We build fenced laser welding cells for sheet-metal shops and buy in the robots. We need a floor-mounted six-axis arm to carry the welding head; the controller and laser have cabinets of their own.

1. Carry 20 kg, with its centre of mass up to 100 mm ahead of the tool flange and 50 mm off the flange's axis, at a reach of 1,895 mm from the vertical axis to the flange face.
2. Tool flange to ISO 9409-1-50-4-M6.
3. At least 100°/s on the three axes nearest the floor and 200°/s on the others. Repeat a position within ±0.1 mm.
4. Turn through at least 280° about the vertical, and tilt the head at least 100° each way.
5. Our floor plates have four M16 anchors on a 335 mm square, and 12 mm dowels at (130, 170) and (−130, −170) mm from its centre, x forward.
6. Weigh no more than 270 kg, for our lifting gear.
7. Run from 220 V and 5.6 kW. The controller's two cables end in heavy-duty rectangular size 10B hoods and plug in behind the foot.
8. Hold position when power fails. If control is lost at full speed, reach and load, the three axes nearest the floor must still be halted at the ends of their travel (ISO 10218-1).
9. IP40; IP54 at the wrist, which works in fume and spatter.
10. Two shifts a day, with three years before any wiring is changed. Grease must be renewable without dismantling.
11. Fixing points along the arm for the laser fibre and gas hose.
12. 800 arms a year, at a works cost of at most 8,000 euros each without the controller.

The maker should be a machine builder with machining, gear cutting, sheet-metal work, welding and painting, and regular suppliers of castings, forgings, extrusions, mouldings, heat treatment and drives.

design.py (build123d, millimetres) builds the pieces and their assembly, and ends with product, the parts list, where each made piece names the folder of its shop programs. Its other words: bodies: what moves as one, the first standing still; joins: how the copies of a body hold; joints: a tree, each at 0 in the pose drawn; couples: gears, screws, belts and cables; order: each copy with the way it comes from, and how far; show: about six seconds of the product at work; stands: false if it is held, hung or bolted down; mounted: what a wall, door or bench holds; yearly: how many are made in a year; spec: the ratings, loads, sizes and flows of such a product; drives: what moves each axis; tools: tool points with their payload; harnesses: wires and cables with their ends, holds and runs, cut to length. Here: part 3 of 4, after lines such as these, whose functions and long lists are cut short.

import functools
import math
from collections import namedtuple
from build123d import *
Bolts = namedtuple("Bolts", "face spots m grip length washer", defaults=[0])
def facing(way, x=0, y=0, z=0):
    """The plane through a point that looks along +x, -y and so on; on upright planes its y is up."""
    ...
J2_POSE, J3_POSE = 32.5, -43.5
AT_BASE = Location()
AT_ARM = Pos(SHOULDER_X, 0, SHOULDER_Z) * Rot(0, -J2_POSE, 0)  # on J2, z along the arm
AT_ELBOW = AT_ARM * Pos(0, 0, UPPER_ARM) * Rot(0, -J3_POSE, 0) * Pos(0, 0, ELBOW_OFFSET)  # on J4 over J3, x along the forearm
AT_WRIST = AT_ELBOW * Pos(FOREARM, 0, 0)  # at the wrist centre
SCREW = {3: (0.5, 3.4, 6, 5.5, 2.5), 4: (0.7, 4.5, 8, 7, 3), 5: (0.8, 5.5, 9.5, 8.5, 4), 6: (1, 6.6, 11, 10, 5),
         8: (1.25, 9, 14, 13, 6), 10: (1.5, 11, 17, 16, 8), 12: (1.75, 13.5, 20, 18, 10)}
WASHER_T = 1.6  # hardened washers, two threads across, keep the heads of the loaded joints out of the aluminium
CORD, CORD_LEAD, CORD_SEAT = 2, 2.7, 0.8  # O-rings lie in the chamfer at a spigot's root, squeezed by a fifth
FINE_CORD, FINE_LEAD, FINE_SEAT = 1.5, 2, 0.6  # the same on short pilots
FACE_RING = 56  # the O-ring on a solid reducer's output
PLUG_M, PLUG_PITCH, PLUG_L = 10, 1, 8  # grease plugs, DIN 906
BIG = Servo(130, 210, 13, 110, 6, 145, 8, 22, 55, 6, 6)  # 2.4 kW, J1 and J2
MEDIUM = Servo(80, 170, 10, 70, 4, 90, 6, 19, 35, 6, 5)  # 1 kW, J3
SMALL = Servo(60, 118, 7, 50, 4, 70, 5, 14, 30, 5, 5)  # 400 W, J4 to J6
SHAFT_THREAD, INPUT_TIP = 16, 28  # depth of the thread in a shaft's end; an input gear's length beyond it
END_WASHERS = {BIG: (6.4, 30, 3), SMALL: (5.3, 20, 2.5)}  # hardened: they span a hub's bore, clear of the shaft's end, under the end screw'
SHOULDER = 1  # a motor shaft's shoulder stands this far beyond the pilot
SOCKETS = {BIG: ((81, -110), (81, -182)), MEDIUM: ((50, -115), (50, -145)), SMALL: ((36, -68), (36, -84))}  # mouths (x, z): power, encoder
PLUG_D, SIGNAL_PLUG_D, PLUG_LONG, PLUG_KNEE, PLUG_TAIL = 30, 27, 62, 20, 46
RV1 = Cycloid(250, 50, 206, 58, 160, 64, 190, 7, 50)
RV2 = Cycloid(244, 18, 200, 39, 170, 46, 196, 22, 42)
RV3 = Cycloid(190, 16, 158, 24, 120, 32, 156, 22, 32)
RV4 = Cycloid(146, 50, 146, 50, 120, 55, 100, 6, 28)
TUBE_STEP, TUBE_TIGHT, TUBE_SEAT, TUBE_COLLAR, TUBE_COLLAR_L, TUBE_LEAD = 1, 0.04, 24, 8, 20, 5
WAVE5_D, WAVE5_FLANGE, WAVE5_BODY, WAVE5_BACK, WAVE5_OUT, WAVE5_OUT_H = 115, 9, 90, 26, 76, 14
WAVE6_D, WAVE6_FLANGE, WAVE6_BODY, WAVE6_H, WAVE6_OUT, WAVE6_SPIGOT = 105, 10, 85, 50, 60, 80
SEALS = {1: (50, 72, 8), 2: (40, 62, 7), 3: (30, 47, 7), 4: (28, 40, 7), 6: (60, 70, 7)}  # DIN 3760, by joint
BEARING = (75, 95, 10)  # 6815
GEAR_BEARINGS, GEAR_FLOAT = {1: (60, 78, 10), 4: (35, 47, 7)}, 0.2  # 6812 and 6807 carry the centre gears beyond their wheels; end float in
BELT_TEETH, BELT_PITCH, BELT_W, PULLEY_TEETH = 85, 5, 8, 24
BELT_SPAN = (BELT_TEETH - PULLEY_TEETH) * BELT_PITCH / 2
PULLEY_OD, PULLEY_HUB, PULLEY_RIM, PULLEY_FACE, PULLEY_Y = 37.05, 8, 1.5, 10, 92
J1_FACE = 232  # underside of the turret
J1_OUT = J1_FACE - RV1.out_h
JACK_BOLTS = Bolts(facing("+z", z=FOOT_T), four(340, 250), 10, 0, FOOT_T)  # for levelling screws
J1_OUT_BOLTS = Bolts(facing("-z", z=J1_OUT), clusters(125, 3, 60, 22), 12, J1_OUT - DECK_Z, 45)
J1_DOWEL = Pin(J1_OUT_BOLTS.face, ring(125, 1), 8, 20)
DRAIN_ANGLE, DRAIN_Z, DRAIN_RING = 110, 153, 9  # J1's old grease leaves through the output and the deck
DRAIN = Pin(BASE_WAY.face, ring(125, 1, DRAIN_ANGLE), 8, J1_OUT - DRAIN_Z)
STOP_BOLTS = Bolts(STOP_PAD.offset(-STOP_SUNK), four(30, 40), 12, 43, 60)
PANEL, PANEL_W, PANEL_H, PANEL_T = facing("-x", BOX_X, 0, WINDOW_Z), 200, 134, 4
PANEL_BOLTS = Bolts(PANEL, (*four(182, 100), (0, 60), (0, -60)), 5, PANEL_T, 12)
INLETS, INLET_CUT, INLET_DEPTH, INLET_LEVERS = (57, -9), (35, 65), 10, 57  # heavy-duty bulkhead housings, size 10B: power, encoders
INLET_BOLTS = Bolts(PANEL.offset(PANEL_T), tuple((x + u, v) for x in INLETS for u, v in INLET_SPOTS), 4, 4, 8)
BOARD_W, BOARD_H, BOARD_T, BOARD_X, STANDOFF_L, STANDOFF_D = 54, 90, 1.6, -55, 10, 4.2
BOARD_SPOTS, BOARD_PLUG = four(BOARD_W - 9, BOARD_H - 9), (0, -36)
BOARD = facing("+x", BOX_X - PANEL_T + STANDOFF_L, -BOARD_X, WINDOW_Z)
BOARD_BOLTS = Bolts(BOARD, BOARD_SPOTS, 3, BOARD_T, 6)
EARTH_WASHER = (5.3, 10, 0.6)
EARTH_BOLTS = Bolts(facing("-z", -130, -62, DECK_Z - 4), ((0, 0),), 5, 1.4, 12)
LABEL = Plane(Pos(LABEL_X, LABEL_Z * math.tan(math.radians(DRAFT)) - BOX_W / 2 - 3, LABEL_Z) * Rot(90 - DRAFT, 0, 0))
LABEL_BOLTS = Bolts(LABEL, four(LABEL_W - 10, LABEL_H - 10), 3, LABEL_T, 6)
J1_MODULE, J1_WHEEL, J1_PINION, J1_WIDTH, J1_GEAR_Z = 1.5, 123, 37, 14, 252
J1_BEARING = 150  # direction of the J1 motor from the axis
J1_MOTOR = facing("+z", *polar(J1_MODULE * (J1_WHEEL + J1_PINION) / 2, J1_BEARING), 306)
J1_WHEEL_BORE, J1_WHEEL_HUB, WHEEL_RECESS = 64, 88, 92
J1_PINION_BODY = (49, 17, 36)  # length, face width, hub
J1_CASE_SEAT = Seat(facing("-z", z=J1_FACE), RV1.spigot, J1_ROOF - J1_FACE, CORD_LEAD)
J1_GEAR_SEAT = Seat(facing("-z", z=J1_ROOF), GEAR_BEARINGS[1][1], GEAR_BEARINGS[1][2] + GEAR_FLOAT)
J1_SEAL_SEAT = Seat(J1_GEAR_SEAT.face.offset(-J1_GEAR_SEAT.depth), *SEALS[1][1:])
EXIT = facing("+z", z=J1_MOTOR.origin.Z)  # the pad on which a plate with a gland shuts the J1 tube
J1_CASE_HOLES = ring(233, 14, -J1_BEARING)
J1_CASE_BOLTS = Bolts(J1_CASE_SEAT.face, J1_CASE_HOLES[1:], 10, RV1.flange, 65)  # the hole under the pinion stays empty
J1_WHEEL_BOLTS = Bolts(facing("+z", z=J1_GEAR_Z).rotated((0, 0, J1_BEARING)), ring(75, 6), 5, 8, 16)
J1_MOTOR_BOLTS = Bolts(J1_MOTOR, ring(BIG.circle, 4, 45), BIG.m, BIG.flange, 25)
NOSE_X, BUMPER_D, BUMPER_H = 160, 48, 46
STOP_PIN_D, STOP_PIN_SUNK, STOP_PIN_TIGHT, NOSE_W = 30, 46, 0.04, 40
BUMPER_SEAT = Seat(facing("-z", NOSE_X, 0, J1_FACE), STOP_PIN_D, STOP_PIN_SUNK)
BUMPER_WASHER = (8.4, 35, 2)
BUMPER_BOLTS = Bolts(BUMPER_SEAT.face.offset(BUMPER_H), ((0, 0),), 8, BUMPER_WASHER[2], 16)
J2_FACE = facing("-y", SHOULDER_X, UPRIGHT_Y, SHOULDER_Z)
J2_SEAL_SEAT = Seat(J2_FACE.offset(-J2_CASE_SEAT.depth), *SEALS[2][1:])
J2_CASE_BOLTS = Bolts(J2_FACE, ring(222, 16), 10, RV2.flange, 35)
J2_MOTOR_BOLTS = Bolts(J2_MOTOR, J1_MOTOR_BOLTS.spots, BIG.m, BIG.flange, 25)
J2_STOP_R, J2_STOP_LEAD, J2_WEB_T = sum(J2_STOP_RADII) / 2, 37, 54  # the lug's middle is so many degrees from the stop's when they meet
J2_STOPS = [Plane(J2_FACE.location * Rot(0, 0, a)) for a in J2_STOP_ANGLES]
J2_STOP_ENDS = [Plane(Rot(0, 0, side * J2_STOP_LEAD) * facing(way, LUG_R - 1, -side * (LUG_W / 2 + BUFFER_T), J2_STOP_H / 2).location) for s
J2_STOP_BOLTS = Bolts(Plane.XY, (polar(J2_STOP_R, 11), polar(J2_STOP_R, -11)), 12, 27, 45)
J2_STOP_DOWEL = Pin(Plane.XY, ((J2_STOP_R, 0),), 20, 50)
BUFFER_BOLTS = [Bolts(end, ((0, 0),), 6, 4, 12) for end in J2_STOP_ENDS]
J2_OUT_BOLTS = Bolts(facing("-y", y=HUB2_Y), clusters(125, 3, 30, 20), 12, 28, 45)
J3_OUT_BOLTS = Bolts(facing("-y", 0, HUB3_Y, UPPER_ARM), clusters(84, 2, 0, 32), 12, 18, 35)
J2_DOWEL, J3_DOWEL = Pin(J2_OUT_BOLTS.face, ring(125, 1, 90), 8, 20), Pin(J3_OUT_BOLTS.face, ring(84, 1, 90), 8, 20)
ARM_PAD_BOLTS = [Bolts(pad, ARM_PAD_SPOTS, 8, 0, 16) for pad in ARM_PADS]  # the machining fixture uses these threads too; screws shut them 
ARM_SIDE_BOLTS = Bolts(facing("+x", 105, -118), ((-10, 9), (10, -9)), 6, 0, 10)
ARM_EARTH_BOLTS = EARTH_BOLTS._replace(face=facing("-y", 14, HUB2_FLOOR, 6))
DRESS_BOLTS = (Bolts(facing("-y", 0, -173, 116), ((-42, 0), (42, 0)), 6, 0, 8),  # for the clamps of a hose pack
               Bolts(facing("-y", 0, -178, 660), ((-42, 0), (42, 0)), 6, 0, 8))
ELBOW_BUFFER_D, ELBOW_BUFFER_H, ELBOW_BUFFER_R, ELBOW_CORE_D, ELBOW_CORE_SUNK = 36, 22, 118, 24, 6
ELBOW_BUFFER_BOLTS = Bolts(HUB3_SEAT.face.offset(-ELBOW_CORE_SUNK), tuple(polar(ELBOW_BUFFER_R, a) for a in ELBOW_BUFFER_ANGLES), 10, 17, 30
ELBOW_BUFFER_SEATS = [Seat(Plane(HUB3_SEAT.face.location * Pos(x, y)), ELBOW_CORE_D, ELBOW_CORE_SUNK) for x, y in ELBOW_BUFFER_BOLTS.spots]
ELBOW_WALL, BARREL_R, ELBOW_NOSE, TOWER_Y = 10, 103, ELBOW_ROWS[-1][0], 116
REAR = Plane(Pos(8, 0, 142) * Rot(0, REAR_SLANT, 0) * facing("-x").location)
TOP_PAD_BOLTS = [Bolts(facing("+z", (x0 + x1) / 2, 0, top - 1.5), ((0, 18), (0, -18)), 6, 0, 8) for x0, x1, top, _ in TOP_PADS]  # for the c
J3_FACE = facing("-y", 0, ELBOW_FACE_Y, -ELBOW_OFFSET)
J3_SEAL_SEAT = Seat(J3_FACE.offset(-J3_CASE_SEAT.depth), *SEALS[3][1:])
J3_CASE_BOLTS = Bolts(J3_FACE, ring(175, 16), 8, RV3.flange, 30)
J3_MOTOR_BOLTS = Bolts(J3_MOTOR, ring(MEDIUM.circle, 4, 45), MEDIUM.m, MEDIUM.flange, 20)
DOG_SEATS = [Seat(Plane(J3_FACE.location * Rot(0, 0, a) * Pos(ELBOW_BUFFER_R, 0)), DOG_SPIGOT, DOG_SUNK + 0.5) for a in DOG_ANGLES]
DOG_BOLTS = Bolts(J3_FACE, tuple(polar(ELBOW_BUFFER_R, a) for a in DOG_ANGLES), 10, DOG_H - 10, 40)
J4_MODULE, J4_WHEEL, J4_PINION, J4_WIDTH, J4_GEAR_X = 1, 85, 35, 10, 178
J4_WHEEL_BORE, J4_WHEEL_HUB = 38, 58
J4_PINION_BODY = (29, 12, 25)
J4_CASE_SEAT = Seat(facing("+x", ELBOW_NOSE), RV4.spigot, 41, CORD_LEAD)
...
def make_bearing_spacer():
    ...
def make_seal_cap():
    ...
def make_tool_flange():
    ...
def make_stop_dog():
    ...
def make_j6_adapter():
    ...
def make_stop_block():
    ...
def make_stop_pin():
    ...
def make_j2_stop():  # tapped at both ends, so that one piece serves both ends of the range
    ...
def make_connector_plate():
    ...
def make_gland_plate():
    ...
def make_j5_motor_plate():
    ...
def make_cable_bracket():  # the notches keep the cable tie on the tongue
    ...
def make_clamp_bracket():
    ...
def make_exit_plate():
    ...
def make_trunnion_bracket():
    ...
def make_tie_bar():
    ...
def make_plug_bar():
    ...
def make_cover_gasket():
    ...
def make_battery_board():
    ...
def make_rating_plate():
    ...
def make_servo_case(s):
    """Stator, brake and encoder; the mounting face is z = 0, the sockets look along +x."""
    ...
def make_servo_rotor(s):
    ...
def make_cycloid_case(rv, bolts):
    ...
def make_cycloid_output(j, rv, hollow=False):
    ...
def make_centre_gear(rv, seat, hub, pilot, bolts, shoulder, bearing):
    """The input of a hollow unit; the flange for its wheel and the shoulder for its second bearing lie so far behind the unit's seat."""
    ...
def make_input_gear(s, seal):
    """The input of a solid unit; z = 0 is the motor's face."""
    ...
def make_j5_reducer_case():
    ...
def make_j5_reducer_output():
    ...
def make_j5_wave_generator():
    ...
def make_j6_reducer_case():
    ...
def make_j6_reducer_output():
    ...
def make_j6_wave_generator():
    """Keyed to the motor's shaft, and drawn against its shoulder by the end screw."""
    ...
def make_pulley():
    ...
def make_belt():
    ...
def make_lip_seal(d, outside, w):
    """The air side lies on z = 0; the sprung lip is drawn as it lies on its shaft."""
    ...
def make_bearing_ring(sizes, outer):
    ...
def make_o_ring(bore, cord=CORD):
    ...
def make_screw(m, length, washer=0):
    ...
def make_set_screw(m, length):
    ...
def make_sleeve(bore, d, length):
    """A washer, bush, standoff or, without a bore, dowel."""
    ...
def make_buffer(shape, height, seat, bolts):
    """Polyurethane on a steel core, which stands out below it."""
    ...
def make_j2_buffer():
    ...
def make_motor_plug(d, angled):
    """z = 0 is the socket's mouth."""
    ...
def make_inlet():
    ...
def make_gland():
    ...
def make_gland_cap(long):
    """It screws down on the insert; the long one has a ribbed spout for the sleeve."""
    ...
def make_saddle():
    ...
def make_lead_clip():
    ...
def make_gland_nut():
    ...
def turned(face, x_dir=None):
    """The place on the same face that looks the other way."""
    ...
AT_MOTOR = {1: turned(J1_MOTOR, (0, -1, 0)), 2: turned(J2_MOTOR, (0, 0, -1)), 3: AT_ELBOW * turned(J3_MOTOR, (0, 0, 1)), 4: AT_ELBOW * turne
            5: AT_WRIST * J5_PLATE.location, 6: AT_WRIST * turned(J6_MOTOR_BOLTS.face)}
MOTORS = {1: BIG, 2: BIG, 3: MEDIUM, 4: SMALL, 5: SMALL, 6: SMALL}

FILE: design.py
AT_ROTOR = {**AT_MOTOR, 1: turned(J1_MOTOR) * Rot(0, 0, -J1_BEARING), 4: AT_MOTOR[4] * Rot(0, 0, 90)}
AT_REDUCER = {1: J1_CASE_SEAT.face.location, 2: J2_FACE.location, 3: AT_ELBOW * J3_FACE.location, 4: AT_ELBOW * J4_CASE_SEAT.face.location,
              5: AT_WRIST * turned(J5_FACE), 6: AT_WRIST * J6_CASE_BOLTS.face.location}
AT_PULLEY = [AT_WRIST * facing("+y", x, PULLEY_Y).location * Rot(0, 0, turn) for x, turn in ((0, 180 / PULLEY_TEETH), (-BELT_SPAN, 0))]
AT_SOCKET = {j: [AT_MOTOR[j] * facing("+x", x, 0, z).location for x, z in SOCKETS[s]] for j, s in MOTORS.items()}
AT_ANGLED_PLUG = [at * Rot(0, 0, turn) for at, turn in zip(AT_SOCKET[1], (180, 150))]
AT_OVAL = [AT_WRIST * b.face.location for b in (NEAR_COVER_BOLTS, FAR_COVER_BOLTS)]
AT_EARTH = [EARTH_BOLTS.face.location, AT_ARM * ARM_EARTH_BOLTS.face.location]
PULLEY_SCREWS = [facing(way, z=PULLEY_HUB / 2).offset(r + 5) for way, r in (("+x", keyway_depth(SMALL) - 0.3), ("+y", SMALL.shaft / 2))]
OUTPUTS = {1: (AT_BASE, J1_OUT_BOLTS, J1_DOWEL), 2: (AT_ARM, J2_OUT_BOLTS, J2_DOWEL), 3: (AT_ARM, J3_OUT_BOLTS, J3_DOWEL),
           4: (AT_ELBOW, J4_OUT_BOLTS, J4_DOWEL), 5: (AT_WRIST, J5_OUT_BOLTS, J5_DOWEL)}
AT_DOWEL = {j: frame * pin.face.location * Pos(*pin.spots[0], -pin.length / 2) for j, (frame, _, pin) in OUTPUTS.items()}
AT_PORT = [frame * face.location for frame, ports in ((AT_BASE, BASE_PORTS + TURRET_PORTS), (AT_ARM, ARM_PORTS), (AT_ELBOW, ELBOW_PORTS)) for face, _ in ports]
AT_GLAND = AT_ELBOW * GLAND.offset(GLAND_PLATE_T).location
AT_EXIT = EXIT.offset(EXIT_T).location
AT_CLIP = CLIP_BOLTS.face.location * Pos(*CLIP_BOLTS.spots[0])
AT_GEAR_BEARING = {1: turned(J1_GEAR_SEAT.face), 4: AT_ELBOW * turned(J4_GEAR_SEAT.face)}
AT_HOOK = AT_WRIST * HOOK_BOLTS.face.location
CARRIERS = {"box": ("base", AT_BASE), "turret": ("turret", AT_BASE), "shoulder": ("upper arm", AT_ARM), "arm": ("upper arm", AT_ARM),
            "motors": ("elbow", AT_ELBOW), "elbow": ("elbow", AT_ELBOW), "wrist": ("forearm", AT_WRIST)}  # of the cable brackets and clamps
AT_SADDLE = {name: CARRIERS[name][1] * b.face.location for name, b in SADDLE_BOLTS.items()}
AT_INSERT = {name: at * facing("+x", INSERT_AHEAD - INSERT_L / 2, 0, ARM_BUNDLE / 2).location for name, at in AT_SADDLE.items()}


def out_spots(j, b):
    return spots_in(AT_REDUCER[j], b, OUTPUTS[j][0])


def end_screw(s, grip, length):
    return Bolts(facing("+z", z=s.shaft_l), MIDDLE, s.end_m, grip, length)


def hub_screw(s, proud):
    """An end screw on its washer, for a hub that stands proud of the shaft."""
    return end_screw(s, proud + END_WASHERS[s][2], 16)


# every bolted joint: its body, the frame of its sizes, the joint
BOLTED = {
    "J1 output": ("base", AT_BASE, J1_OUT_BOLTS), "stop": ("base", AT_BASE, STOP_BOLTS), "panel": ("base", AT_BASE, PANEL_BOLTS),
    "inlets": ("base", AT_BASE, INLET_BOLTS), "board": ("base", AT_BASE, BOARD_BOLTS), "earth": ("base", AT_BASE, EARTH_BOLTS),
    "J1 case": ("turret", AT_BASE, J1_CASE_BOLTS), "J1 motor": ("turret", AT_BASE, J1_MOTOR_BOLTS), "J1 buffer": ("turret", AT_BASE, BUMPER_BOLTS),
    "J2 case": ("turret", AT_BASE, J2_CASE_BOLTS), "J2 motor": ("turret", AT_BASE, J2_MOTOR_BOLTS), "exit plate": ("turret", AT_BASE, EXIT_BOLTS),
    **{f"J2 stop {k}": ("turret", seat.location, J2_STOP_BOLTS) for k, seat in enumerate(J2_STOPS, 1)}, "lead clip": ("turret", AT_BASE, CLIP_BOLTS),
    **{f"J2 buffer {k}": ("turret", seat.location, b) for k, (seat, b) in enumerate(zip(J2_STOPS, BUFFER_BOLTS), 1)},
    "J1 wheel": ("J1 input", AT_BASE, J1_WHEEL_BOLTS), "J1 pinion": ("J1 rotor", AT_ROTOR[1], hub_screw(BIG, 1)),
    "J2 input": ("J2 rotor", AT_ROTOR[2], end_screw(BIG, INPUT_TIP, 40)),
    "J2 output": ("upper arm", AT_ARM, J2_OUT_BOLTS), "J3 output": ("upper arm", AT_ARM, J3_OUT_BOLTS), "J3 buffer": ("upper arm", AT_ARM, ELBOW_BUFFER_BOLTS),
    "lower dress": ("upper arm", AT_ARM, DRESS_BOLTS[0]), "upper dress": ("upper arm", AT_ARM, DRESS_BOLTS[1]), "arm earth": ("upper arm", AT_ARM, ARM_EARTH_BOLTS),
    "J3 case": ("elbow", AT_ELBOW, J3_CASE_BOLTS), "J3 motor": ("elbow", AT_ELBOW, J3_MOTOR_BOLTS), "J4 case": ("elbow", AT_ELBOW, J4_CASE_BOLTS),
    "J4 motor": ("elbow", AT_ELBOW, J4_MOTOR_BOLTS), "gland": ("elbow", AT_ELBOW, GLAND_BOLTS), "dog": ("elbow", AT_ELBOW, DOG_BOLTS),
    "rear cover": ("elbow", AT_ELBOW, REAR_COVER_BOLTS), "side cover": ("elbow", AT_ELBOW, SIDE_COVER_BOLTS),
    "J3 input": ("J3 rotor", AT_ROTOR[3], end_screw(MEDIUM, INPUT_TIP, 40)),
    "J4 wheel": ("J4 input", AT_ELBOW, J4_WHEEL_BOLTS), "J4 pinion": ("J4 rotor", AT_ROTOR[4], hub_screw(SMALL, 4)),
    "J4 output": ("forearm", AT_ELBOW, J4_OUT_BOLTS), "neck": ("forearm", AT_WRIST, NECK_BOLTS), "wrist boss": ("forearm", AT_WRIST, WRIST_BOSS_BOLTS),
    "J5 case": ("forearm", AT_WRIST, J5_CASE_BOLTS), "J5 plate": ("forearm", AT_WRIST, J5_PLATE_BOLTS), "J5 motor": ("forearm", AT_WRIST, J5_MOTOR_BOLTS),
    "near cover": ("forearm", AT_WRIST, NEAR_COVER_BOLTS), "far cover": ("forearm", AT_WRIST, FAR_COVER_BOLTS),
    "J5 output": ("hand", AT_WRIST, J5_OUT_BOLTS), "trunnion": ("hand", AT_WRIST, TRUNNION_BOLTS), "adapter": ("hand", AT_WRIST, ADAPTER_BOLTS),
    "J6 motor": ("hand", AT_WRIST, J6_MOTOR_BOLTS), "J6 case": ("hand", AT_WRIST, J6_CASE_BOLTS), "cap": ("hand", AT_WRIST, CAP_BOLTS),
    "flange": ("flange", AT_WRIST, FLANGE_BOLTS), "J6 input": ("J6 rotor", AT_ROTOR[6], hub_screw(SMALL, 1)),
    "label": ("base", AT_BASE, LABEL_BOLTS), "arm side": ("upper arm", AT_ARM, ARM_SIDE_BOLTS),
    **{f"arm pad {k}": ("upper arm", AT_ARM, b) for k, b in enumerate(ARM_PAD_BOLTS, 1)},
    **{f"elbow pad {k}": ("elbow", AT_ELBOW, b) for k, b in enumerate(TOP_PAD_BOLTS, 1)}, "forearm boss": ("forearm", AT_ELBOW, FOREARM_BOSS_BOLTS),
    "plug bar": ("elbow", AT_ELBOW, PLUG_BAR_BOLTS), "tie bar": ("forearm", AT_WRIST, TIE_BAR_BOLTS), "hand bracket": ("hand", AT_WRIST, HOOK_BOLTS),
    **{f"{name} bracket": (*CARRIERS[name], b) for name, b in (BRACKET_BOLTS | RAMP_BOLTS).items()},
    **{f"{name} saddle": (*CARRIERS[name], b) for name, b in SADDLE_BOLTS.items()}}


def screw_piece(b):
    return f"Screw M{b.m}x{b.length}" + " with washer" * bool(b.washer)


def screws(m, length, washer=0):
    """All screws of one size, in their places."""
    return [frame * b.face.location * Pos(x, y, b.grip + washer) * make_screw(m, length, washer)
            for _, frame, b in BOLTED.values() if (b.m, b.length, b.washer) == (m, length, washer) for x, y in b.spots]


def screw_names(joint):
    own, first = BOLTED[joint][2], 1
    for name, (_, _, b) in BOLTED.items():
        if name == joint:
            return [f"{screw_piece(own)}-{first + k}" for k in range(len(own.spots))]
        first += len(b.spots) * (screw_piece(b) == screw_piece(own))


if __name__ == "__main__":
    big_case, big_rotor, small_case, small_rotor = make_servo_case(BIG), make_servo_rotor(BIG), make_servo_case(SMALL), make_servo_rotor(SMALL)
    bracket, wrist_cover, gasket, pulley = make_cable_bracket(), make_wrist_cover(), make_cover_gasket(), make_pulley()
    grease_plug, dowel = make_set_screw(PLUG_M, PLUG_L), make_sleeve(0, DOWEL_D, DOWEL_L)
    j2_stop, j2_buffer, gland, gland_nut, ramp, saddle = make_j2_stop(), make_j2_buffer(), make_gland(), make_gland_nut(), make_clamp_bracket(), make_saddle()
    insert, trunk_insert = (make_sleeve(bore, ARM_BUNDLE + INSERT_GRIP, INSERT_L) for bore in (INSERT_BORE, TRUNK_BORE))
    j1_centre = make_centre_gear(RV1, J1_GEAR_Z - J1_FACE, J1_WHEEL_HUB, J1_WHEEL_BORE, J1_WHEEL_BOLTS, J1_CASE_SEAT.depth, GEAR_BEARINGS[1])
    j4_centre = make_centre_gear(RV4, ELBOW_NOSE - J4_GEAR_X, J4_WHEEL_HUB, J4_WHEEL_BORE, J4_WHEEL_BOLTS, J4_CASE_SEAT.depth, GEAR_BEARINGS[4])
    elbow_buffer, dog = make_buffer(disc(ELBOW_BUFFER_D), ELBOW_BUFFER_H, ELBOW_BUFFER_SEATS[0], ELBOW_BUFFER_BOLTS), make_stop_dog()
    assembly = Compound(children=[
        AT_BASE * make_base(),  # Base-1
        LABEL.location * make_rating_plate(),  # Rating plate-1
        *[JACK_BOLTS.face.location * Pos(x, y) * make_set_screw(JACK_BOLTS.m, JACK_BOLTS.length) for x, y in JACK_BOLTS.spots],  # Levelling screw
        STOP_BOLTS.face.location * make_stop_block(),  # Stop block-1
        PANEL.location * make_connector_plate(),  # Connector plate-1
        INLET_BOLTS.face.location * Pos(INLETS[0], 0) * make_inlet(),  # Power inlet-1
        INLET_BOLTS.face.location * Pos(INLETS[1], 0) * make_inlet(),  # Signal inlet-1
        *[BOARD.location * Pos(x, y, -STANDOFF_L) * make_sleeve(3, STANDOFF_D, STANDOFF_L) for x, y in BOARD_SPOTS],  # Standoff
        *[at * make_sleeve(*EARTH_WASHER) for at in AT_EARTH],  # Earth lock washer
        BOARD.location * make_battery_board(),  # Battery board-1
        AT_BASE * make_turret(),  # Turret-1
        AT_REDUCER[1] * make_cycloid_case(RV1, J1_CASE_BOLTS._replace(spots=J1_CASE_HOLES)),  # J1 reducer case-1
        AT_REDUCER[1] * make_cycloid_output(1, RV1, True),  # J1 reducer output-1
        AT_REDUCER[1] * Rot(0, 0, -J1_BEARING) * j1_centre,  # J1 reducer input-1
        AT_GEAR_BEARING[1] * make_bearing_ring(GEAR_BEARINGS[1], True),  # J1 bearing outer ring-1
        AT_GEAR_BEARING[1] * make_bearing_ring(GEAR_BEARINGS[1], False),  # J1 bearing inner ring-1
        Pos(0, 0, J1_OUT) * make_j1_cable_tube(),  # J1 cable tube-1
        J1_WHEEL_BOLTS.face.location * make_j1_wheel(),  # J1 wheel-1
        AT_ROTOR[1] * Pos(0, 0, BIG.pilot_h + SHOULDER) * make_j1_pinion(),  # J1 pinion-1
        AT_ROTOR[1] * Pos(0, 0, BIG.pilot_h + SHOULDER + J1_PINION_BODY[0]) * make_sleeve(*END_WASHERS[BIG]),  # Washer 6x30-1
        J1_SEAL_SEAT.face.offset(-J1_SEAL_SEAT.depth).location * make_lip_seal(*SEALS[1]),  # J1 lip seal-1
        BUMPER_SEAT.face.location * make_stop_pin(),  # Stop pin-1
        BUMPER_SEAT.face.location * make_sleeve(STOP_PIN_D + STOP_PIN_TIGHT, BUMPER_D, BUMPER_H),  # J1 buffer-1
        BUMPER_BOLTS.face.location * make_sleeve(*BUMPER_WASHER),  # Washer 8x35-1
        *[AT_MOTOR[j] * big_case for j in (1, 2)],  # Motor 2400 W
        *[AT_ROTOR[j] * big_rotor for j in (1, 2)],  # Rotor 2400 W
        AT_ANGLED_PLUG[0] * make_motor_plug(PLUG_D, True),  # Angled plug-1
        AT_ANGLED_PLUG[1] * make_motor_plug(SIGNAL_PLUG_D, True),  # Angled signal plug-1
        AT_SOCKET[2][0] * make_motor_plug(PLUG_D, False),  # Straight plug-1
        AT_SOCKET[2][1] * make_motor_plug(SIGNAL_PLUG_D, False),  # Straight signal plug-1
        AT_REDUCER[2] * make_cycloid_case(RV2, J2_CASE_BOLTS),  # J2 reducer case-1
        AT_REDUCER[2] * make_cycloid_output(2, RV2),  # J2 reducer output-1

        AT_ROTOR[2] * make_input_gear(BIG, SEALS[2]),  # J2 reducer input-1
        J2_SEAL_SEAT.face.offset(-J2_SEAL_SEAT.depth).location * make_lip_seal(*SEALS[2]),  # J2 lip seal-1
        *[seat.location * j2_stop for seat in J2_STOPS],  # J2 stop
        *[seat.location * Pos(J2_STOP_R, 0, -J2_STOP_DOWEL.length / 2) * make_sleeve(0, *J2_STOP_DOWEL[2:]) for seat in J2_STOPS],  # Stop dowel
        *[seat.location * end.location * j2_buffer for seat, end in zip(J2_STOPS, J2_STOP_ENDS)],  # J2 buffer
        AT_ARM * make_upper_arm(),  # Upper arm-1
        *[AT_ARM * seat.face.location * elbow_buffer for seat in ELBOW_BUFFER_SEATS],  # J3 buffer
        AT_ELBOW * make_elbow_housing(),  # Elbow housing-1
        *[AT_ELBOW * seat.face.location * dog for seat in DOG_SEATS],  # Stop dog
        AT_REDUCER[3] * make_cycloid_case(RV3, J3_CASE_BOLTS),  # J3 reducer case-1
        AT_REDUCER[3] * make_cycloid_output(3, RV3),  # J3 reducer output-1
        AT_ROTOR[3] * make_input_gear(MEDIUM, SEALS[3]),  # J3 reducer input-1
        AT_ELBOW * J3_SEAL_SEAT.face.offset(-J3_SEAL_SEAT.depth).location * make_lip_seal(*SEALS[3]),  # J3 lip seal-1
        AT_MOTOR[3] * make_servo_case(MEDIUM),  # Motor 1 kW-1
        AT_ROTOR[3] * make_servo_rotor(MEDIUM),  # Rotor 1 kW-1
        *[AT_MOTOR[j] * small_case for j in (4, 5, 6)],  # Motor 400 W
        *[AT_ROTOR[j] * small_rotor for j in (4, 5, 6)],  # Rotor 400 W
        AT_REDUCER[4] * make_cycloid_case(RV4, J4_CASE_BOLTS),  # J4 reducer case-1
        AT_REDUCER[4] * make_cycloid_output(4, RV4, True),  # J4 reducer output-1
        AT_REDUCER[4] * Rot(0, 0, 90) * j4_centre,  # J4 reducer input-1
        AT_GEAR_BEARING[4] * make_bearing_ring(GEAR_BEARINGS[4], True),  # J4 bearing outer ring-1
        AT_GEAR_BEARING[4] * make_bearing_ring(GEAR_BEARINGS[4], False),  # J4 bearing inner ring-1
        AT_ELBOW * turned(J4_OUT_BOLTS.face) * make_j4_cable_tube(),  # J4 cable tube-1
        AT_ELBOW * J4_WHEEL_BOLTS.face.location * make_j4_wheel(),  # J4 wheel-1
        AT_ROTOR[4] * Pos(0, 0, SMALL.pilot_h + SHOULDER) * make_j4_pinion(),  # J4 pinion-1
        AT_ROTOR[4] * Pos(0, 0, SMALL.pilot_h + SHOULDER + J4_PINION_BODY[0]) * make_sleeve(*END_WASHERS[SMALL]),  # Washer 5x20-1
        AT_ELBOW * J4_SEAL_SEAT.face.offset(-J4_SEAL_SEAT.depth).location * make_lip_seal(*SEALS[4]),  # J4 lip seal-1
        AT_ELBOW * GLAND.location * make_gland_plate(),  # Gland plate-1
        EXIT.location * make_exit_plate(),  # Exit plate-1
        *[at * gland for at in (AT_GLAND, AT_EXIT)],  # Gland
        *[at * gland_nut for at in (AT_ELBOW * GLAND.location, EXIT.location)],  # Gland nut
        AT_GLAND * make_gland_cap(True),  # Gland cap-1
        AT_EXIT * make_gland_cap(False),  # Exit cap-1
        *[at * insert for at in (AT_GLAND, AT_INSERT["shoulder"], AT_INSERT["arm"], AT_INSERT["turret"])],  # Gland insert
        *[at * trunk_insert for at in (AT_INSERT["box"], AT_EXIT)],  # Trunk insert
        *[CARRIERS[name][1] * face.location * ramp for name, face in RAMPS.items()],  # Clamp bracket
        *[at * saddle for at in AT_SADDLE.values()],  # Saddle
        AT_CLIP * make_lead_clip(),  # Lead clip-1
        AT_ELBOW * PLUG_BAR_BOLTS.face.location * make_plug_bar(),  # Plug bar-1
        AT_ELBOW * REAR.location * make_rear_cover(),  # Rear cover-1
        AT_ELBOW * SIDE_COVER_BOLTS.face.location * make_side_cover(),  # Side cover-1
        AT_ELBOW * make_forearm(),  # Forearm-1
        AT_WRIST * make_wrist_fork(),  # Wrist fork-1
        AT_REDUCER[5] * make_j5_reducer_case(),  # J5 reducer case-1
        AT_REDUCER[5] * make_j5_reducer_output(),  # J5 reducer output-1
        AT_REDUCER[5] * Rot(0, 0, -180 / PULLEY_TEETH) * make_j5_wave_generator(),  # J5 reducer input-1
        AT_WRIST * J5_PLATE.location * make_j5_motor_plate(),  # J5 motor plate-1
        *[at * pulley for at in AT_PULLEY],  # Pulley
        *[at * face.location * make_set_screw(5, 5) for at in AT_PULLEY for face in PULLEY_SCREWS],  # Set screw
        AT_WRIST * facing("+y", y=PULLEY_Y + PULLEY_HUB + PULLEY_RIM + PULLEY_FACE / 2).location * make_belt(),  # Belt-1
        *[at * gasket for at in AT_OVAL],  # Cover gasket
        *[at * Pos(0, 0, COLLAR_H) * wrist_cover for at in AT_OVAL],  # Wrist cover
        AT_WRIST * make_tilt_housing(),  # Tilt housing-1
        AT_WRIST * turned(BEARING_SEAT.face) * make_bearing_ring(BEARING, True),  # Bearing outer ring-1
        AT_WRIST * turned(BEARING_SEAT.face) * make_bearing_ring(BEARING, False),  # Bearing inner ring-1
        AT_WRIST * TRUNNION_SEAT.face.location * make_bearing_spacer(),  # Bearing spacer-1
        AT_WRIST * TRUNNION_BOLTS.face.location * make_trunnion(),  # Trunnion-1
        AT_HOOK * make_trunnion_bracket(),  # Trunnion bracket-1
        AT_WRIST * TIE_BAR_BOLTS.face.location * make_tie_bar(),  # Tie bar-1
        AT_WRIST * ADAPTER.location * make_j6_adapter(),  # J6 adapter-1
        AT_REDUCER[6] * make_j6_reducer_case(),  # J6 reducer case-1
        AT_REDUCER[6] * make_j6_reducer_output(),  # J6 reducer output-1
        AT_REDUCER[6] * Rot(0, 0, 180) * make_j6_wave_generator(),  # J6 reducer input-1
        AT_ROTOR[6] * Pos(0, 0, SMALL.shaft_l + 1) * make_sleeve(*END_WASHERS[SMALL]),  # Washer 5x20-2
        AT_WRIST * J6_OUT.location * make_seal_cap(),  # Seal cap-1
        AT_WRIST * turned(J6_OUT.offset(CAP_PILOT + SEALS[6][2] + 1)) * make_lip_seal(*SEALS[6]),  # J6 lip seal-1
        AT_WRIST * J6_OUT.location * make_tool_flange(),  # Tool flange-1
        AT_WRIST * J6_OUT.location * Pos(*FLANGE_DOWEL[0], -FLANGE_DOWEL_L / 2) * make_sleeve(0, FLANGE_DOWEL_D, FLANGE_DOWEL_L),  # Flange dowel-1
        *[AT_WRIST * face.location * Pos(x, y, -DOWEL_L / 2) * dowel for face, spots in ((NECK_BOLTS.face, NECK_DOWEL), (ADAPTER, ADAPTER_DOWELS)) for x, y in spots],  # Dowel
        *[AT_DOWEL[j] * dowel for j in (4, 5)],  # Dowel
        *[AT_DOWEL[j] * make_sleeve(0, J1_DOWEL.d, J1_DOWEL.length) for j in (1, 2, 3)],  # Output dowel
        *[CARRIERS[name][1] * face.location * bracket for name, face in BRACKETS.items()],  # Cable bracket
        *[at * grease_plug for at in AT_PORT],  # Grease plug
        DRAIN.face.location * Pos(*DRAIN.spots[0], 0.4 * CORD) * make_o_ring(DRAIN_RING),  # Drain O ring-1
        AT_REDUCER[1] * Pos(0, 0, RV1.out_h - FINE_SEAT) * make_o_ring(RV1.bore + TUBE_STEP, FINE_CORD),  # J1 tube O ring-1
        AT_REDUCER[4] * Pos(0, 0, RV4.out_h - FINE_SEAT) * make_o_ring(RV4.bore + TUBE_STEP, FINE_CORD),  # J4 tube O ring-1
        AT_REDUCER[1] * Pos(0, 0, -CORD_SEAT) * make_o_ring(RV1.spigot),  # J1 O ring-1
        AT_REDUCER[2] * Pos(0, 0, -CORD_SEAT) * make_o_ring(RV2.spigot),  # J2 O ring-1
        AT_REDUCER[3] * Pos(0, 0, -CORD_SEAT) * make_o_ring(RV3.spigot),  # J3 O ring-1
        AT_REDUCER[4] * Pos(0, 0, -CORD_SEAT) * make_o_ring(RV4.spigot),  # J4 O ring-1
        *[AT_MOTOR[j] * Pos(0, 0, CORD_SEAT) * make_o_ring(BIG.pilot) for j in (1, 2)],  # Motor O ring
        *[AT_REDUCER[j] * Pos(0, 0, rv.out_h - 0.4 * CORD) * make_o_ring(FACE_RING) for j, rv in ((2, RV2), (3, RV3))],  # Output O ring
        *[at * Pos(0, 0, FINE_SEAT) * make_o_ring(MEDIUM.pilot, FINE_CORD) for at in (AT_MOTOR[3], AT_WRIST * J6_OUT.location)],  # Pilot O ring 70
        *[at * Pos(0, 0, FINE_SEAT) * make_o_ring(SMALL.pilot, FINE_CORD) for at in (AT_MOTOR[4], AT_MOTOR[6])],  # Pilot O ring 50
        AT_REDUCER[6] * Pos(0, 0, -FINE_SEAT) * make_o_ring(WAVE6_SPIGOT, FINE_CORD),  # Pilot O ring 80-1
        *screws(3, 6),  # Screw M3x6
        *screws(3, 8),  # Screw M3x8
        *screws(3, 25),  # Screw M3x25
        *screws(4, 8),  # Screw M4x8
        *screws(4, 12),  # Screw M4x12
        *screws(4, 16),  # Screw M4x16
        *screws(4, 20),  # Screw M4x20
        *screws(5, 12),  # Screw M5x12
        *screws(5, 14),  # Screw M5x14
        *screws(5, 16),  # Screw M5x16
        *screws(5, 20),  # Screw M5x20
        *screws(5, 30),  # Screw M5x30
        *screws(5, 40),  # Screw M5x40
        *screws(6, 8),  # Screw M6x8
        *screws(6, 10),  # Screw M6x10
        *screws(6, 12),  # Screw M6x12
        *screws(6, 16),  # Screw M6x16
        *screws(6, 20),  # Screw M6x20
        *screws(6, 40),  # Screw M6x40
        *screws(6, 55),  # Screw M6x55
        *screws(6, 20, WASHER_T),  # Screw M6x20 with washer
        *screws(6, 30, WASHER_T),  # Screw M6x30 with washer
        *screws(6, 40, WASHER_T),  # Screw M6x40 with washer
        *screws(8, 16),  # Screw M8x16
        *screws(8, 25),  # Screw M8x25
        *screws(8, 30),  # Screw M8x30
        *screws(10, 30),  # Screw M10x30
        *screws(10, 35),  # Screw M10x35
        *screws(10, 40),  # Screw M10x40
        *screws(10, 65),  # Screw M10x65
        *screws(12, 35),  # Screw M12x35
        *screws(12, 45),  # Screw M12x45
        *screws(12, 60),  # Screw M12x60
    ])


# ================================================================ product

def point(at, *p):
    return [round(v, 3) for v in (at * Pos(*p or (0, 0, 0))).position]


def way(at, *v):
    """A direction of a place in the product's frame: its z, if none is given."""
    return [round(c, 6) for c in ((at * Pos(*v or (0, 0, 1))).position - at.position).normalized()]


def threads(face, spots, m, depth, male=False, pitch=None):
    return [{"male": male, "d": m, "pitch": pitch or SCREW[m][0], "from": point(face.location, x, y, 0), "to": point(face.location, x, y, -depth)} for x, y in spots]


def bought(name, material, finish, grams, tapped_holes=(), **more):
    return {"bought": name, "material": material, "finish": finish, "grams": grams, **({"threads": list(tapped_holes)} if tapped_holes else {}), **more}


def motor(power, s, rating, grams):
    name = f"AC servo motor {power} 220 V, {rating}, to {5000 if s is SMALL else 3000} rpm, {s.frame} frame, with 24 V spring brake, absolute encoder and shaft seal"
    sockets = [t for x, z in SOCKETS[s] for t in threads(facing("+x", x, 0, z), MIDDLE, 23, 10, True, 1)] if s is BIG else ()
    return {f"Motor {power}": bought(name, "aluminium", "black paint", grams[0], sockets),
            f"Rotor {power}": bought(name, "steel", "bright steel", grams[1], threads(Plane.XY.offset(s.shaft_l), MIDDLE, s.end_m, SHAFT_THREAD))}


def reducer(j, name, finish, grams, case=(), output=(), drive=()):
    return {f"J{j} reducer {part}": bought(name, "alloy steel", look, g, holes)
            for part, look, g, holes in zip(("case", "output", "input"), (finish, "bright steel", "bright steel"), grams, (case, output, drive))}


def output_threads(j, rv, b):
    return threads(Plane.XY.offset(rv.out_h), out_spots(j, b), b.m, thread_depths(b)[0])


def screw(b):
    if b.washer:
        return bought(f"socket head cap screw M{b.m}x{b.length} with captive hardened washer, ISO 10644", "steel", "zinc steel", round(3.5 + 0.2 * b.length),
                      threads(Plane.XY.offset(-b.washer), MIDDLE, b.m, b.length - b.washer, True))
    return {"bought": f"ISO4762 M{b.m}x{b.length}", "finish": RED if b is J3_CASE_BOLTS else "zinc steel"}  # J3's are painted with the reducer


def copies(piece, *numbers):
    return [f"{piece}-{k}" for k in numbers]


def ones(*pieces):
    return [f"{piece}-1" for piece in pieces]


def put(what, at, travel, *direction):
    return {"put": [what] if isinstance(what, str) else what, "from": way(at, *direction), "travel": travel}


def bolt(joint):
    _, frame, b = BOLTED[joint]
    return put(screw_names(joint), frame * b.face.location, b.length + 2)


def bolt_from_aside(joint):
    """Screws that are brought in from the side before they enter their holes."""
    _, frame, b = BOLTED[joint]
    turn = Location((0, 0, 0), tuple((frame * b.face.location).orientation))
    return [{"put": [name], "path": [point(turn, 0, 0, b.length + 5), point(turn, x, y, 0)]} for name, (x, y) in zip(screw_names(joint), b.spots)]


def fit(what, joint, travel):
    """A piece comes the way its screws do, and is bolted."""
    _, frame, b = BOLTED[joint]
    return put(what, frame * b.face.location, travel), bolt(joint)


def group(name, first, *steps):
    return {"group": name, "steps": [{"put": [first] if isinstance(first, str) else first}, *steps]}


def unit(j):
    return ones(*(f"J{j} reducer {part}" for part in ("case", "output", "input")))


RED, BLACK, BACK = "#c8102e paint", "black paint", (0, 0, -1)
MOTOR_PARTS = {j: [f"{part} {power}-{k}" for part in ("Motor", "Rotor")]
               for j, (power, k) in enumerate((("2400 W", 1), ("2400 W", 2), ("1 kW", 1), ("400 W", 1), ("400 W", 2), ("400 W", 3)), 1)}
MOTOR_PLUGS = {j: ones(f"{form} plug", f"{form} signal plug") for j, form in ((1, "Angled"), (2, "Straight"))}
BRACKET_NAMES = {name: f"Cable bracket-{k}" for k, name in enumerate(BRACKETS, 1)}
RAMP_NAMES = {name: f"Clamp bracket-{k}" for k, name in enumerate(RAMPS, 1)}
CLAMPS = {name: [f"{'Trunk' if name == 'box' else 'Gland'} insert-{k}", f"Saddle-{k}"] for k, name in enumerate(SADDLE_BOLTS, 1)}
GEAR_RINGS = {j: ones(f"J{j} bearing outer ring", f"J{j} bearing inner ring") for j in GEAR_BEARINGS}
# The A356 links come from the foundry in temper T6: solution treated at 540 C, quenched, aged at 155 C.
MADE = {"Base": ("cast iron", BLACK), "Turret": ("ductile iron", RED), "Upper arm": ("ductile iron", RED), "Elbow housing": ("aluminium A356", RED),
        "Forearm": ("aluminium A356", RED), "Wrist fork": ("aluminium A356", RED), "Tilt housing": ("aluminium A356", RED),
        "Wrist cover": ("ABS", "black plastic"), "Rear cover": ("ABS", "black plastic"), "Side cover": ("ABS", "black plastic"),
        "J1 cable tube": ("steel C45", "blackened steel"), "J4 cable tube": ("steel C45", "blackened steel"),
        "J1 wheel": ("alloy steel 42CrMo4", "steel"), "J4 wheel": ("alloy steel 42CrMo4", "steel"),
        "J1 pinion": ("alloy steel 42CrMo4", "steel"), "J4 pinion": ("alloy steel 42CrMo4", "steel"),
        "Trunnion": ("steel C45", "blackened steel"), "Seal cap": ("aluminium 6061-T6", BLACK), "Tool flange": ("steel C45", "blackened steel"),
        "J6 adapter": ("steel C45", "blackened steel"), "Stop block": ("mild steel S235", "blackened steel"), "Stop dog": ("steel C45", RED),
        "Stop pin": ("alloy steel 42CrMo4", "blackened steel"), "J2 stop": ("steel C45", "blackened steel"), "Bearing spacer": ("steel C45", "blackened steel"),
        "Exit plate": ("mild steel S235", BLACK), "Clamp bracket": ("mild steel S235", "zinc steel"),
        "Connector plate": ("mild steel S235", BLACK), "Gland plate": ("mild steel S235", BLACK), "J5 motor plate": ("mild steel S235", "zinc steel"),
        "Cable bracket": ("structural steel S355", "zinc steel"), "Cover gasket": ("foam", "black rubber"),
        "Trunnion bracket": ("steel DC01", "zinc steel"), "Tie bar": ("steel DC01", "zinc steel"), "Plug bar": ("steel DC01", "zinc steel"),
        "Rating plate": ("aluminium 5052-H32", "aluminium"), "Battery board": ("FR4", "green plastic")}
PIECES = {
    **{name: {"folder": name.lower().replace(" ", "_"), "material": material, "finish": finish} for name, (material, finish) in MADE.items()},
    **motor("2400 W", BIG, "11.5 N m at 2000 rpm, 13 A", (8600, 2400)), **motor("1 kW", MEDIUM, "4 N m at 2500 rpm, 4.4 A", (3200, 800)), **motor("400 W", SMALL, "1.27 N m at 3000 rpm, 2.6 A", (1300, 300)),
    **reducer(1, "cycloidal reducer, hollow, size 100C, 36.75 to 1, 980 N m", "bright steel", (10200, 8600, 700), output=output_threads(1, RV1, J1_OUT_BOLTS),
              drive=threads(facing("-z", z=J1_FACE - J1_GEAR_Z), J1_WHEEL_BOLTS.spots, 5, 11)),
    **reducer(2, "cycloidal reducer, size 110E, 121 to 1, 1078 N m, with input gear", "blackened steel", (6200, 10800, 400), output=output_threads(2, RV2, J2_OUT_BOLTS)),
    **reducer(3, "cycloidal reducer, size 40E, 121 to 1, 412 N m, with input gear", RED, (4600, 4500, 200), output=output_threads(3, RV3, J3_OUT_BOLTS)),
    **reducer(4, "cycloidal reducer, hollow, size 10C, 27 to 1, 98 N m", BLACK, (2300, 2100, 200), output=output_threads(4, RV4, J4_OUT_BOLTS),
              drive=threads(facing("-z", z=J4_GEAR_X - ELBOW_NOSE), J4_WHEEL_BOLTS.spots, 4, 11)),
    **reducer(5, "strain wave reducer, sealed unit 25 with input shaft, 80 to 1, 63 N m", "grey steel", (1000, 450, 250),
              output=threads(Plane.XY.offset(WAVE5_OUT_H), J5_OUT_BOLTS.spots, 6, 11)),
    **reducer(6, "strain wave reducer, high-torque unit 25, 50 to 1, 51 N m", "bright steel", (900, 400, 200), case=threads(Plane.XY.offset(WAVE6_H), CAP_BOLTS.spots, 3, 7),
              output=threads(Plane.XY.offset(WAVE6_H), FLANGE_BOLTS.spots, FLANGE_BOLTS.m, 14)),
    "Pulley": bought("timing pulley HTD 5M, 24 teeth, 9 mm belt, bore 14, keyway", "aluminium 6061", "aluminium", 42, [t for f in PULLEY_SCREWS for t in threads(f, MIDDLE, 5, 4.5)]),
    "Belt": bought("timing belt round-tooth 5 mm, 8 wide, endless, 425 long, 85 teeth", "rubber", "black rubber", 12, flexible=True),
    "Bearing outer ring": bought("sealed ball bearing 6815-2RS, 75 x 95 x 10", "bearing steel", "bright steel", 80),
    "Bearing inner ring": bought("sealed ball bearing 6815-2RS, 75 x 95 x 10", "bearing steel", "bright steel", 70),
    **{f"J{j} bearing {race} ring": bought("ball bearing {}, open, {} x {} x {}".format(number, *GEAR_BEARINGS[j]), "bearing steel", "bright steel", g)
       for j, number, grams in ((1, 6812, (60, 45)), (4, 6807, (17, 12))) for race, g in zip(("outer", "inner"), grams)},
    **{f"J{j} lip seal": bought(f"rotary shaft seal {d} x {od} x {w}, type A, nbr", "rubber NBR", "black rubber", round((od * od - d * d) / 80)) for j, (d, od, w) in SEALS.items()},
    **{f"{name} O ring": {"bought": f"ORING {d}x{CORD}"}
       for name, d in (("J1", RV1.spigot), ("J2", RV2.spigot), ("J3", RV3.spigot), ("J4", RV4.spigot), ("Motor", BIG.pilot), ("Output", FACE_RING), ("Drain", DRAIN_RING))},
    **{f"J{j} tube O ring": {"bought": f"ORING {rv.bore + TUBE_STEP}x{FINE_CORD}"} for j, rv in ((1, RV1), (4, RV4))},
    **{f"Pilot O ring {d}": {"bought": f"ORING {d}x{FINE_CORD}"} for d in (MEDIUM.pilot, SMALL.pilot, WAVE6_SPIGOT)},
    "J1 buffer": bought("polyurethane buffer sleeve 48 x 30 x 46, 95 Shore A", "polyurethane", "#b4c83c plastic", 61),
    "J2 buffer": bought("polyurethane stop pad 32 x 40 x 18, 95 Shore A, bonded to a steel back plate", "polyurethane", "#d2cd2d plastic", 42),
    "J3 buffer": bought("polyurethane stop buffer 36 x 22 on a tempered steel core of 24, with spigot", "polyurethane", "black plastic", 82),
    **{f"{form} {piece}": bought(f"M23 {kind}, {form.lower()}", "zinc", "black plastic", grams, threads(Plane.XY, MIDDLE, 23, 10, pitch=1))
       for form in ("Angled", "Straight") for piece, kind, grams in (("plug", "power plug, 6 poles", 125), ("signal plug", "signal plug, 12 poles and screen", 100))},
    **{f"{name} insert": bought(f"slit rubber gland insert {ARM_BUNDLE} x {INSERT_L}, bore {bore}", "rubber NBR", "black rubber", grams)
       for name, bore, grams in (("Gland", INSERT_BORE, 19), ("Trunk", TRUNK_BORE, 16))},
    "Saddle": bought(f"two-hole saddle clamp {ARM_BUNDLE}, strip {SADDLE_W} x {SADDLE_T}", "steel", "blackened steel", 44),
    "Lead clip": bought(f"rubber-lined P-clip DIN 3016, {CLIP_D} x {CLIP_W}", "steel", "black rubber", 6),
    "Power inlet": bought("heavy-duty supply inlet 10B, modular, 250 V: 8 push-in pins of 16 A, 29 of 10 A, two earth terminals", "aluminium", "grey paint", 230),
    "Signal inlet": bought("heavy-duty bulkhead connector 10B, 42 push-in pins and screen clamp", "aluminium", "grey paint", 190),
    "Gland": bought("conduit gland M40x1.5", "PA6", "black plastic", 30,
                    [t for z, length in ((0, 11), (INSERT_L - 1, INSERT_L - 1 - GLAND_COLLAR)) for t in threads(Plane.XY.offset(z), MIDDLE, GLAND_M, length, True, 1.5)]),
    **{f"{name} cap": bought(f"gland pressure nut M40x1.5{kind}", "PA6", "black plastic", grams, threads(facing("-z", z=GLAND_COLLAR + 1), MIDDLE, GLAND_M, 10.8, pitch=1.5))
       for name, kind, grams in (("Gland", " with clamping spout for a sleeve", 24), ("Exit", "", 12))},
    "Gland nut": bought("hex lock nut M40x1.5, 46 across flats", "brass", "nickel", 24, threads(Plane.XY, MIDDLE, GLAND_M, 5, pitch=1.5)),
    "Grease plug": bought("screw plug DIN 906 M10x1", "steel", "zinc steel", 4, threads(Plane.XY, MIDDLE, PLUG_M, PLUG_L, True, PLUG_PITCH)),
    "Earth lock washer": bought("serrated lock washer DIN 6798 A 5.3", "spring steel", "zinc steel", 0.3),
    **{name: bought("hardened washer {} x {} x {}, 45 HRC".format(*END_WASHERS[s]), "steel", "blackened steel", grams)
       for name, s, grams in (("Washer 6x30", BIG, 16), ("Washer 5x20", SMALL, 5.7))},
    "Washer 8x35": bought("large washer 8.4 x 35 x 2", "steel", "zinc steel", 14),
    "Stop dowel": bought(f"hardened pull-out dowel pin ISO 8735 with air flat, {J2_STOP_DOWEL.d} m6 x {J2_STOP_DOWEL.length}", "bearing steel", "bright steel", 123),
    "Standoff": {"bought": f"STANDOFF M3x{STANDOFF_L}"}, "Set screw": {"bought": "ISO4026 M5x5"}, "Levelling screw": {"bought": f"ISO4026 M{JACK_BOLTS.m}x{JACK_BOLTS.length}"}, "Dowel": {"bought": f"ISO2338 {DOWEL_D}x{DOWEL_L}"},
    "Flange dowel": {"bought": f"ISO2338 {FLANGE_DOWEL_D}x{FLANGE_DOWEL_L}"},
    "Output dowel": {"bought": f"ISO2338 {J1_DOWEL.d}x{J1_DOWEL.length}"},
    **{screw_piece(b): screw(b) for _, _, b in BOLTED.values()}}

BODIES = {
    "base": [*ones("Base", "Rating plate", "Stop block", "Connector plate", "Battery board", "Earth lock washer", "J1 reducer output", "J1 cable tube", "Power inlet", "Signal inlet",
                   "Grease plug", "Drain O ring", "J1 tube O ring", "Output dowel"), *copies("Standoff", 1, 2, 3, 4), *copies("Levelling screw", 1, 2, 3, 4)],
    "turret": [*ones("Turret", "J1 reducer case", "J2 reducer case", "J1 lip seal", "J2 lip seal", "J1 O ring", "J2 O ring", "J1 buffer"), *copies("Grease plug", 2, 3),
               *ones("Stop pin", "Washer 8x35", "J1 bearing outer ring", "Exit plate", "Exit cap", "Lead clip"), "Gland-2", "Gland nut-2", "Trunk insert-2",
               *MOTOR_PLUGS[1], *MOTOR_PLUGS[2], *(name for piece in ("Motor 2400 W", "Motor O ring", "J2 stop", "Stop dowel", "J2 buffer") for name in copies(piece, 1, 2))],
    "upper arm": [*ones("Upper arm", "J2 reducer output", "J3 reducer output"), *copies("J3 buffer", 1, 2), *copies("Output O ring", 1, 2), "Earth lock washer-2",
                  *copies("Grease plug", 4, 5), *copies("Output dowel", 2, 3)],
    "elbow": [*ones("Elbow housing", "J3 reducer case", "J4 reducer case", "J3 lip seal", "J4 lip seal", "J3 O ring", "J4 O ring", "Motor 1 kW", "Motor 400 W",
                    "Gland plate", "Gland", "Gland nut", "Gland insert", "Gland cap", "J4 bearing outer ring", "Plug bar", "Rear cover", "Side cover", "Pilot O ring 70", "Pilot O ring 50"),
              *copies("Stop dog", 1, 2), *copies("Grease plug", 6, 7, 8)],
    "forearm": [*ones("Forearm", "Wrist fork", "J4 reducer output", "J4 cable tube", "J4 tube O ring", "J5 reducer case", "J5 motor plate", "Belt", "Bearing outer ring", "Tie bar"),
                "Motor 400 W-2", *copies("Dowel", 1, 4), *copies("Cover gasket", 1, 2), *copies("Wrist cover", 1, 2)],
    "hand": [*ones("Tilt housing", "J5 reducer output", "Trunnion", "Trunnion bracket", "Bearing inner ring", "Bearing spacer", "J6 adapter", "J6 reducer case", "Seal cap", "J6 lip seal"),
             "Motor 400 W-3", *copies("Dowel", 2, 3, 5), "Pilot O ring 70-2", "Pilot O ring 50-2", "Pilot O ring 80-1"],
    "flange": ones("Tool flange", "J6 reducer output", "Flange dowel"),
    "J1 input": ones("J1 reducer input", "J1 wheel", "J1 bearing inner ring"), "J1 rotor": ones("Rotor 2400 W", "J1 pinion", "Washer 6x30"),
    "J2 rotor": ["Rotor 2400 W-2", "J2 reducer input-1"], "J3 rotor": ones("Rotor 1 kW", "J3 reducer input"),
    "J4 input": ones("J4 reducer input", "J4 wheel", "J4 bearing inner ring"), "J4 rotor": ones("Rotor 400 W", "J4 pinion", "Washer 5x20"),
    "J5 input": [*ones("J5 reducer input", "Pulley"), *copies("Set screw", 1, 2)], "J5 rotor": ["Rotor 400 W-2", "Pulley-2", *copies("Set screw", 3, 4)],
    "J6 rotor": ["Rotor 400 W-3", "J6 reducer input-1", "Washer 5x20-2"]}
for joint, (body, _, _) in BOLTED.items():
    BODIES[body] += screw_names(joint)
for place, name in (BRACKET_NAMES | RAMP_NAMES).items():
    BODIES[CARRIERS[place][0]].append(name)
for place, names in CLAMPS.items():
    BODIES[CARRIERS[place][0]] += names


def hinge(name, on, moves, at, axis=(), limits=None, pose=0):
    return {"name": name, "type": "hinge", "on": on, "moves": moves, "at": point(at), "axis": way(at, *axis), **({"range": [a - pose for a in limits]} if limits else {})}

# The ranges are the controller's. Buffers stand beyond them at J1 +-159, J2 -143 and +68, J3 -77 and +112.
# After a blow at full speed the buffer is renewed with its pin or stop, and the reducer and the zero are checked.
JOINTS = [
    hinge("J1", "base", "turret", AT_REDUCER[1], BACK, (-155, 155)), hinge("J2", "turret", "upper arm", AT_REDUCER[2], (), (-140, 65), J2_POSE),
    hinge("J3", "upper arm", "elbow", AT_REDUCER[3], (), (-75, 110), J3_POSE), hinge("J4", "elbow", "forearm", AT_REDUCER[4], (), (-180, 180)),
    hinge("J5", "forearm", "hand", AT_REDUCER[5], (), (-115, 115)), hinge("J6", "hand", "flange", AT_WRIST * J6_OUT.location, (), (-360, 360)),
    hinge("J1 input", "turret", "J1 input", AT_REDUCER[1], BACK), hinge("J4 input", "elbow", "J4 input", AT_REDUCER[4]), hinge("J5 input", "forearm", "J5 input", AT_REDUCER[5]),
    *(hinge(f"J{j} rotor", on, f"J{j} rotor", AT_MOTOR[j], BACK if j in (1, 5) else ()) for j, on in enumerate(("turret", "turret", "elbow", "elbow", "forearm", "hand"), 1))]
# Seen from its case, a cycloidal unit's input turns the same way as its output; at J1 and J3 it is the case that moves.
COUPLES = [
    *({"follows": f"J{j} {follower}", "drive": f"J{j}", "ratio": ratio, "between": unit(j)[:0:-1], "unit": True}
      for j, follower, ratio in ((1, "input", -36.75), (2, "rotor", 121), (3, "rotor", -121), (4, "input", 27), (5, "input", -80), (6, "rotor", -50))),
    {"follows": "J1 rotor", "drive": "J1 input", "ratio": -J1_WHEEL / J1_PINION, "between": ones("J1 pinion", "J1 wheel")},
    {"follows": "J4 rotor", "drive": "J4 input", "ratio": -J4_WHEEL / J4_PINION, "between": ones("J4 pinion", "J4 wheel")},
    {"follows": "J5 rotor", "drive": "J5 input", "between": copies("Pulley", 2, 1), "belt": "Belt-1"}]
# Rated and peak torque: the lesser of the reducer's rating and motor x ratio x efficiency.
DRIVES = [{"joint": f"J{j}", "by": MOTOR_PARTS[j], "rated": rated, "peak": peak, "speed": speed, "brake": True}
          for j, (rated, peak, speed) in enumerate(((980, 2450, 110), (1078, 2695, 146), (410, 1029, 134), (66, 200, 273), (63, 137, 240), (51, 127, 375)), 1)]

ORDER = [
    # The base stands on an open trestle, so that the J1 screws are reached from below.
    {"put": ["Base-1"]}, *fit("Rating plate-1", "label", 10), *fit("Stop block-1", "stop", 20),
    put(copies("Levelling screw", 1, 2, 3, 4), JACK_BOLTS.face.location, JACK_BOLTS.length + 2),
    group("J1 tube", "J1 cable tube-1", put("J1 tube O ring-1", AT_BASE, 125)),
    group("J1 reducer", unit(1), put("@J1 tube", AT_REDUCER[1], 130), *fit("J1 wheel-1", "J1 wheel", 55), put(GEAR_RINGS[1], AT_BASE, 35), put("J1 O ring-1", AT_BASE, 70),
          put(ones("Output dowel", "Drain O ring"), AT_REDUCER[1], 35)),
    group("J1 motor", MOTOR_PARTS[1], put("Motor O ring-1", AT_MOTOR[1], 60), put("J1 pinion-1", AT_MOTOR[1], 55), *fit("Washer 6x30-1", "J1 pinion", 10)),
    group("J2 motor", MOTOR_PARTS[2], put("Motor O ring-2", AT_MOTOR[2], 60), *fit("J2 reducer input-1", "J2 input", 55)),
    group("J2 reducer", unit(2)[:2], put("J2 O ring-1", AT_REDUCER[2], 30, *BACK), put(["Output O ring-1", "Output dowel-2"], AT_REDUCER[2], 15)),
    group("turret", "Turret-1", put("Stop pin-1", AT_REDUCER[1], 50), put(copies("Stop dowel", 1, 2), AT_REDUCER[2], 30),
          put("J1 lip seal-1", AT_REDUCER[1], 65), put("J2 lip seal-1", AT_REDUCER[2], 45),
          *fit("@J1 reducer", "J1 case", 80), put("J1 buffer-1", AT_REDUCER[1], 50), *fit("Washer 8x35-1", "J1 buffer", 10)),
    put("@turret", AT_BASE, 60), bolt("J1 output"), *fit(RAMP_NAMES["box"], "box bracket", 150),
    *fit("Earth lock washer-1", "earth", 145),
    group("exit", "Exit plate-1", put("Gland-2", AT_EXIT, 15), put("Gland nut-2", AT_EXIT, 12, *BACK)), *fit("@exit", "exit plate", 15),
    *fit("@J1 motor", "J1 motor", 75), *fit("@J2 reducer", "J2 case", 30), *fit("@J2 motor", "J2 motor", 95),
    *(step for k in (1, 2) for step in (group(f"J2 stop {k}", f"J2 stop-{k}", *fit(f"J2 buffer-{k}", f"J2 buffer {k}", 10)), *fit(f"@J2 stop {k}", f"J2 stop {k}", 45))),
    *(put(MOTOR_PLUGS[j][k], AT_SOCKET[j][k], 11) for j in MOTOR_PLUGS for k in (0, 1)),
    *fit("Upper arm-1", "J2 output", 40), *fit(copies("J3 buffer", 1, 2), "J3 buffer", 15), bolt("lower dress"), bolt("upper dress"), bolt("arm side"),
    bolt("arm pad 1"), bolt("arm pad 2"),
    *fit("Earth lock washer-2", "arm earth", 90),
    group("J3 motor", MOTOR_PARTS[3], put("Pilot O ring 70-1", AT_MOTOR[3], 40), *fit("J3 reducer input-1", "J3 input", 40)),
    group("J3 reducer", unit(3)[:2], put("J3 O ring-1", AT_REDUCER[3], 30, *BACK), put(["Output O ring-2", "Output dowel-3"], AT_REDUCER[3], 15)),
    group("J4 motor", MOTOR_PARTS[4], put("Pilot O ring 50-1", AT_MOTOR[4], 35), put("J4 pinion-1", AT_MOTOR[4], 35), *fit("Washer 5x20-1", "J4 pinion", 10)),
    group("J4 tube", "J4 cable tube-1", put("J4 tube O ring-1", AT_REDUCER[4], 120, *BACK)),
    group("J4 reducer", unit(4), put("@J4 tube", AT_REDUCER[4], 120), *fit("J4 wheel-1", "J4 wheel", 45), put(GEAR_RINGS[4], AT_REDUCER[4], 25, *BACK),
          put("J4 O ring-1", AT_REDUCER[4], 65, *BACK), put("Dowel-4", AT_REDUCER[4], 30)),
    group("elbow", "Elbow housing-1", put("J3 lip seal-1", AT_REDUCER[3], 50), put("J4 lip seal-1", AT_REDUCER[4], 55), *fit(BRACKET_NAMES["elbow"], "elbow bracket", 260),
          *fit("@J3 reducer", "J3 case", 30), *fit("@J4 reducer", "J4 case", 65), *fit("@J4 motor", "J4 motor", 260), *fit("@J3 motor", "J3 motor", 235),
          *fit(BRACKET_NAMES["motors"], "motors bracket", 165), *fit(copies("Stop dog", 1, 2), "dog", 30), *fit("Plug bar-1", "plug bar", 10),
          bolt("elbow pad 1"), bolt("elbow pad 2")),
    put("@elbow", AT_REDUCER[3], 30, *BACK), bolt("J3 output"),
    *fit(RAMP_NAMES["shoulder"], "shoulder bracket", 90), *fit(RAMP_NAMES["arm"], "arm bracket", 40),
    put("Forearm-1", AT_REDUCER[4], 30), *bolt_from_aside("J4 output"), put("Dowel-1", AT_REDUCER[4], 12), bolt("forearm boss"),
    group("J5 reducer", unit(5), put("Dowel-5", AT_REDUCER[5], 12), put("Pulley-1", AT_PULLEY[0], 25),
          *(put(f"Set screw-{k}", AT_PULLEY[0] * f.location, 8) for k, f in enumerate(PULLEY_SCREWS, 1))),
    group("J5 motor", MOTOR_PARTS[5], put("J5 motor plate-1", AT_MOTOR[5], 35), bolt("J5 motor"), put("Pulley-2", AT_PULLEY[1], 25),
          *(put(f"Set screw-{k}", AT_PULLEY[1] * f.location, 8) for k, f in enumerate(PULLEY_SCREWS, 3))),
    group("seal cap", "Seal cap-1", put("J6 lip seal-1", AT_REDUCER[6], 15, *BACK)),
    group("J6 motor", MOTOR_PARTS[6], put("Pilot O ring 50-2", AT_MOTOR[6], 35)),
    group("J6 reducer", unit(6)[:2], put("Pilot O ring 80-1", AT_REDUCER[6], 12, *BACK), put("Pilot O ring 70-2", AT_REDUCER[6], 10), put("Flange dowel-1", AT_REDUCER[6], 18)),
    group("trunnion", "Trunnion-1", put(ones("Bearing outer ring", "Bearing inner ring"), AT_REDUCER[5], 22, *BACK), put("Bearing spacer-1", AT_REDUCER[5], 12, *BACK)),
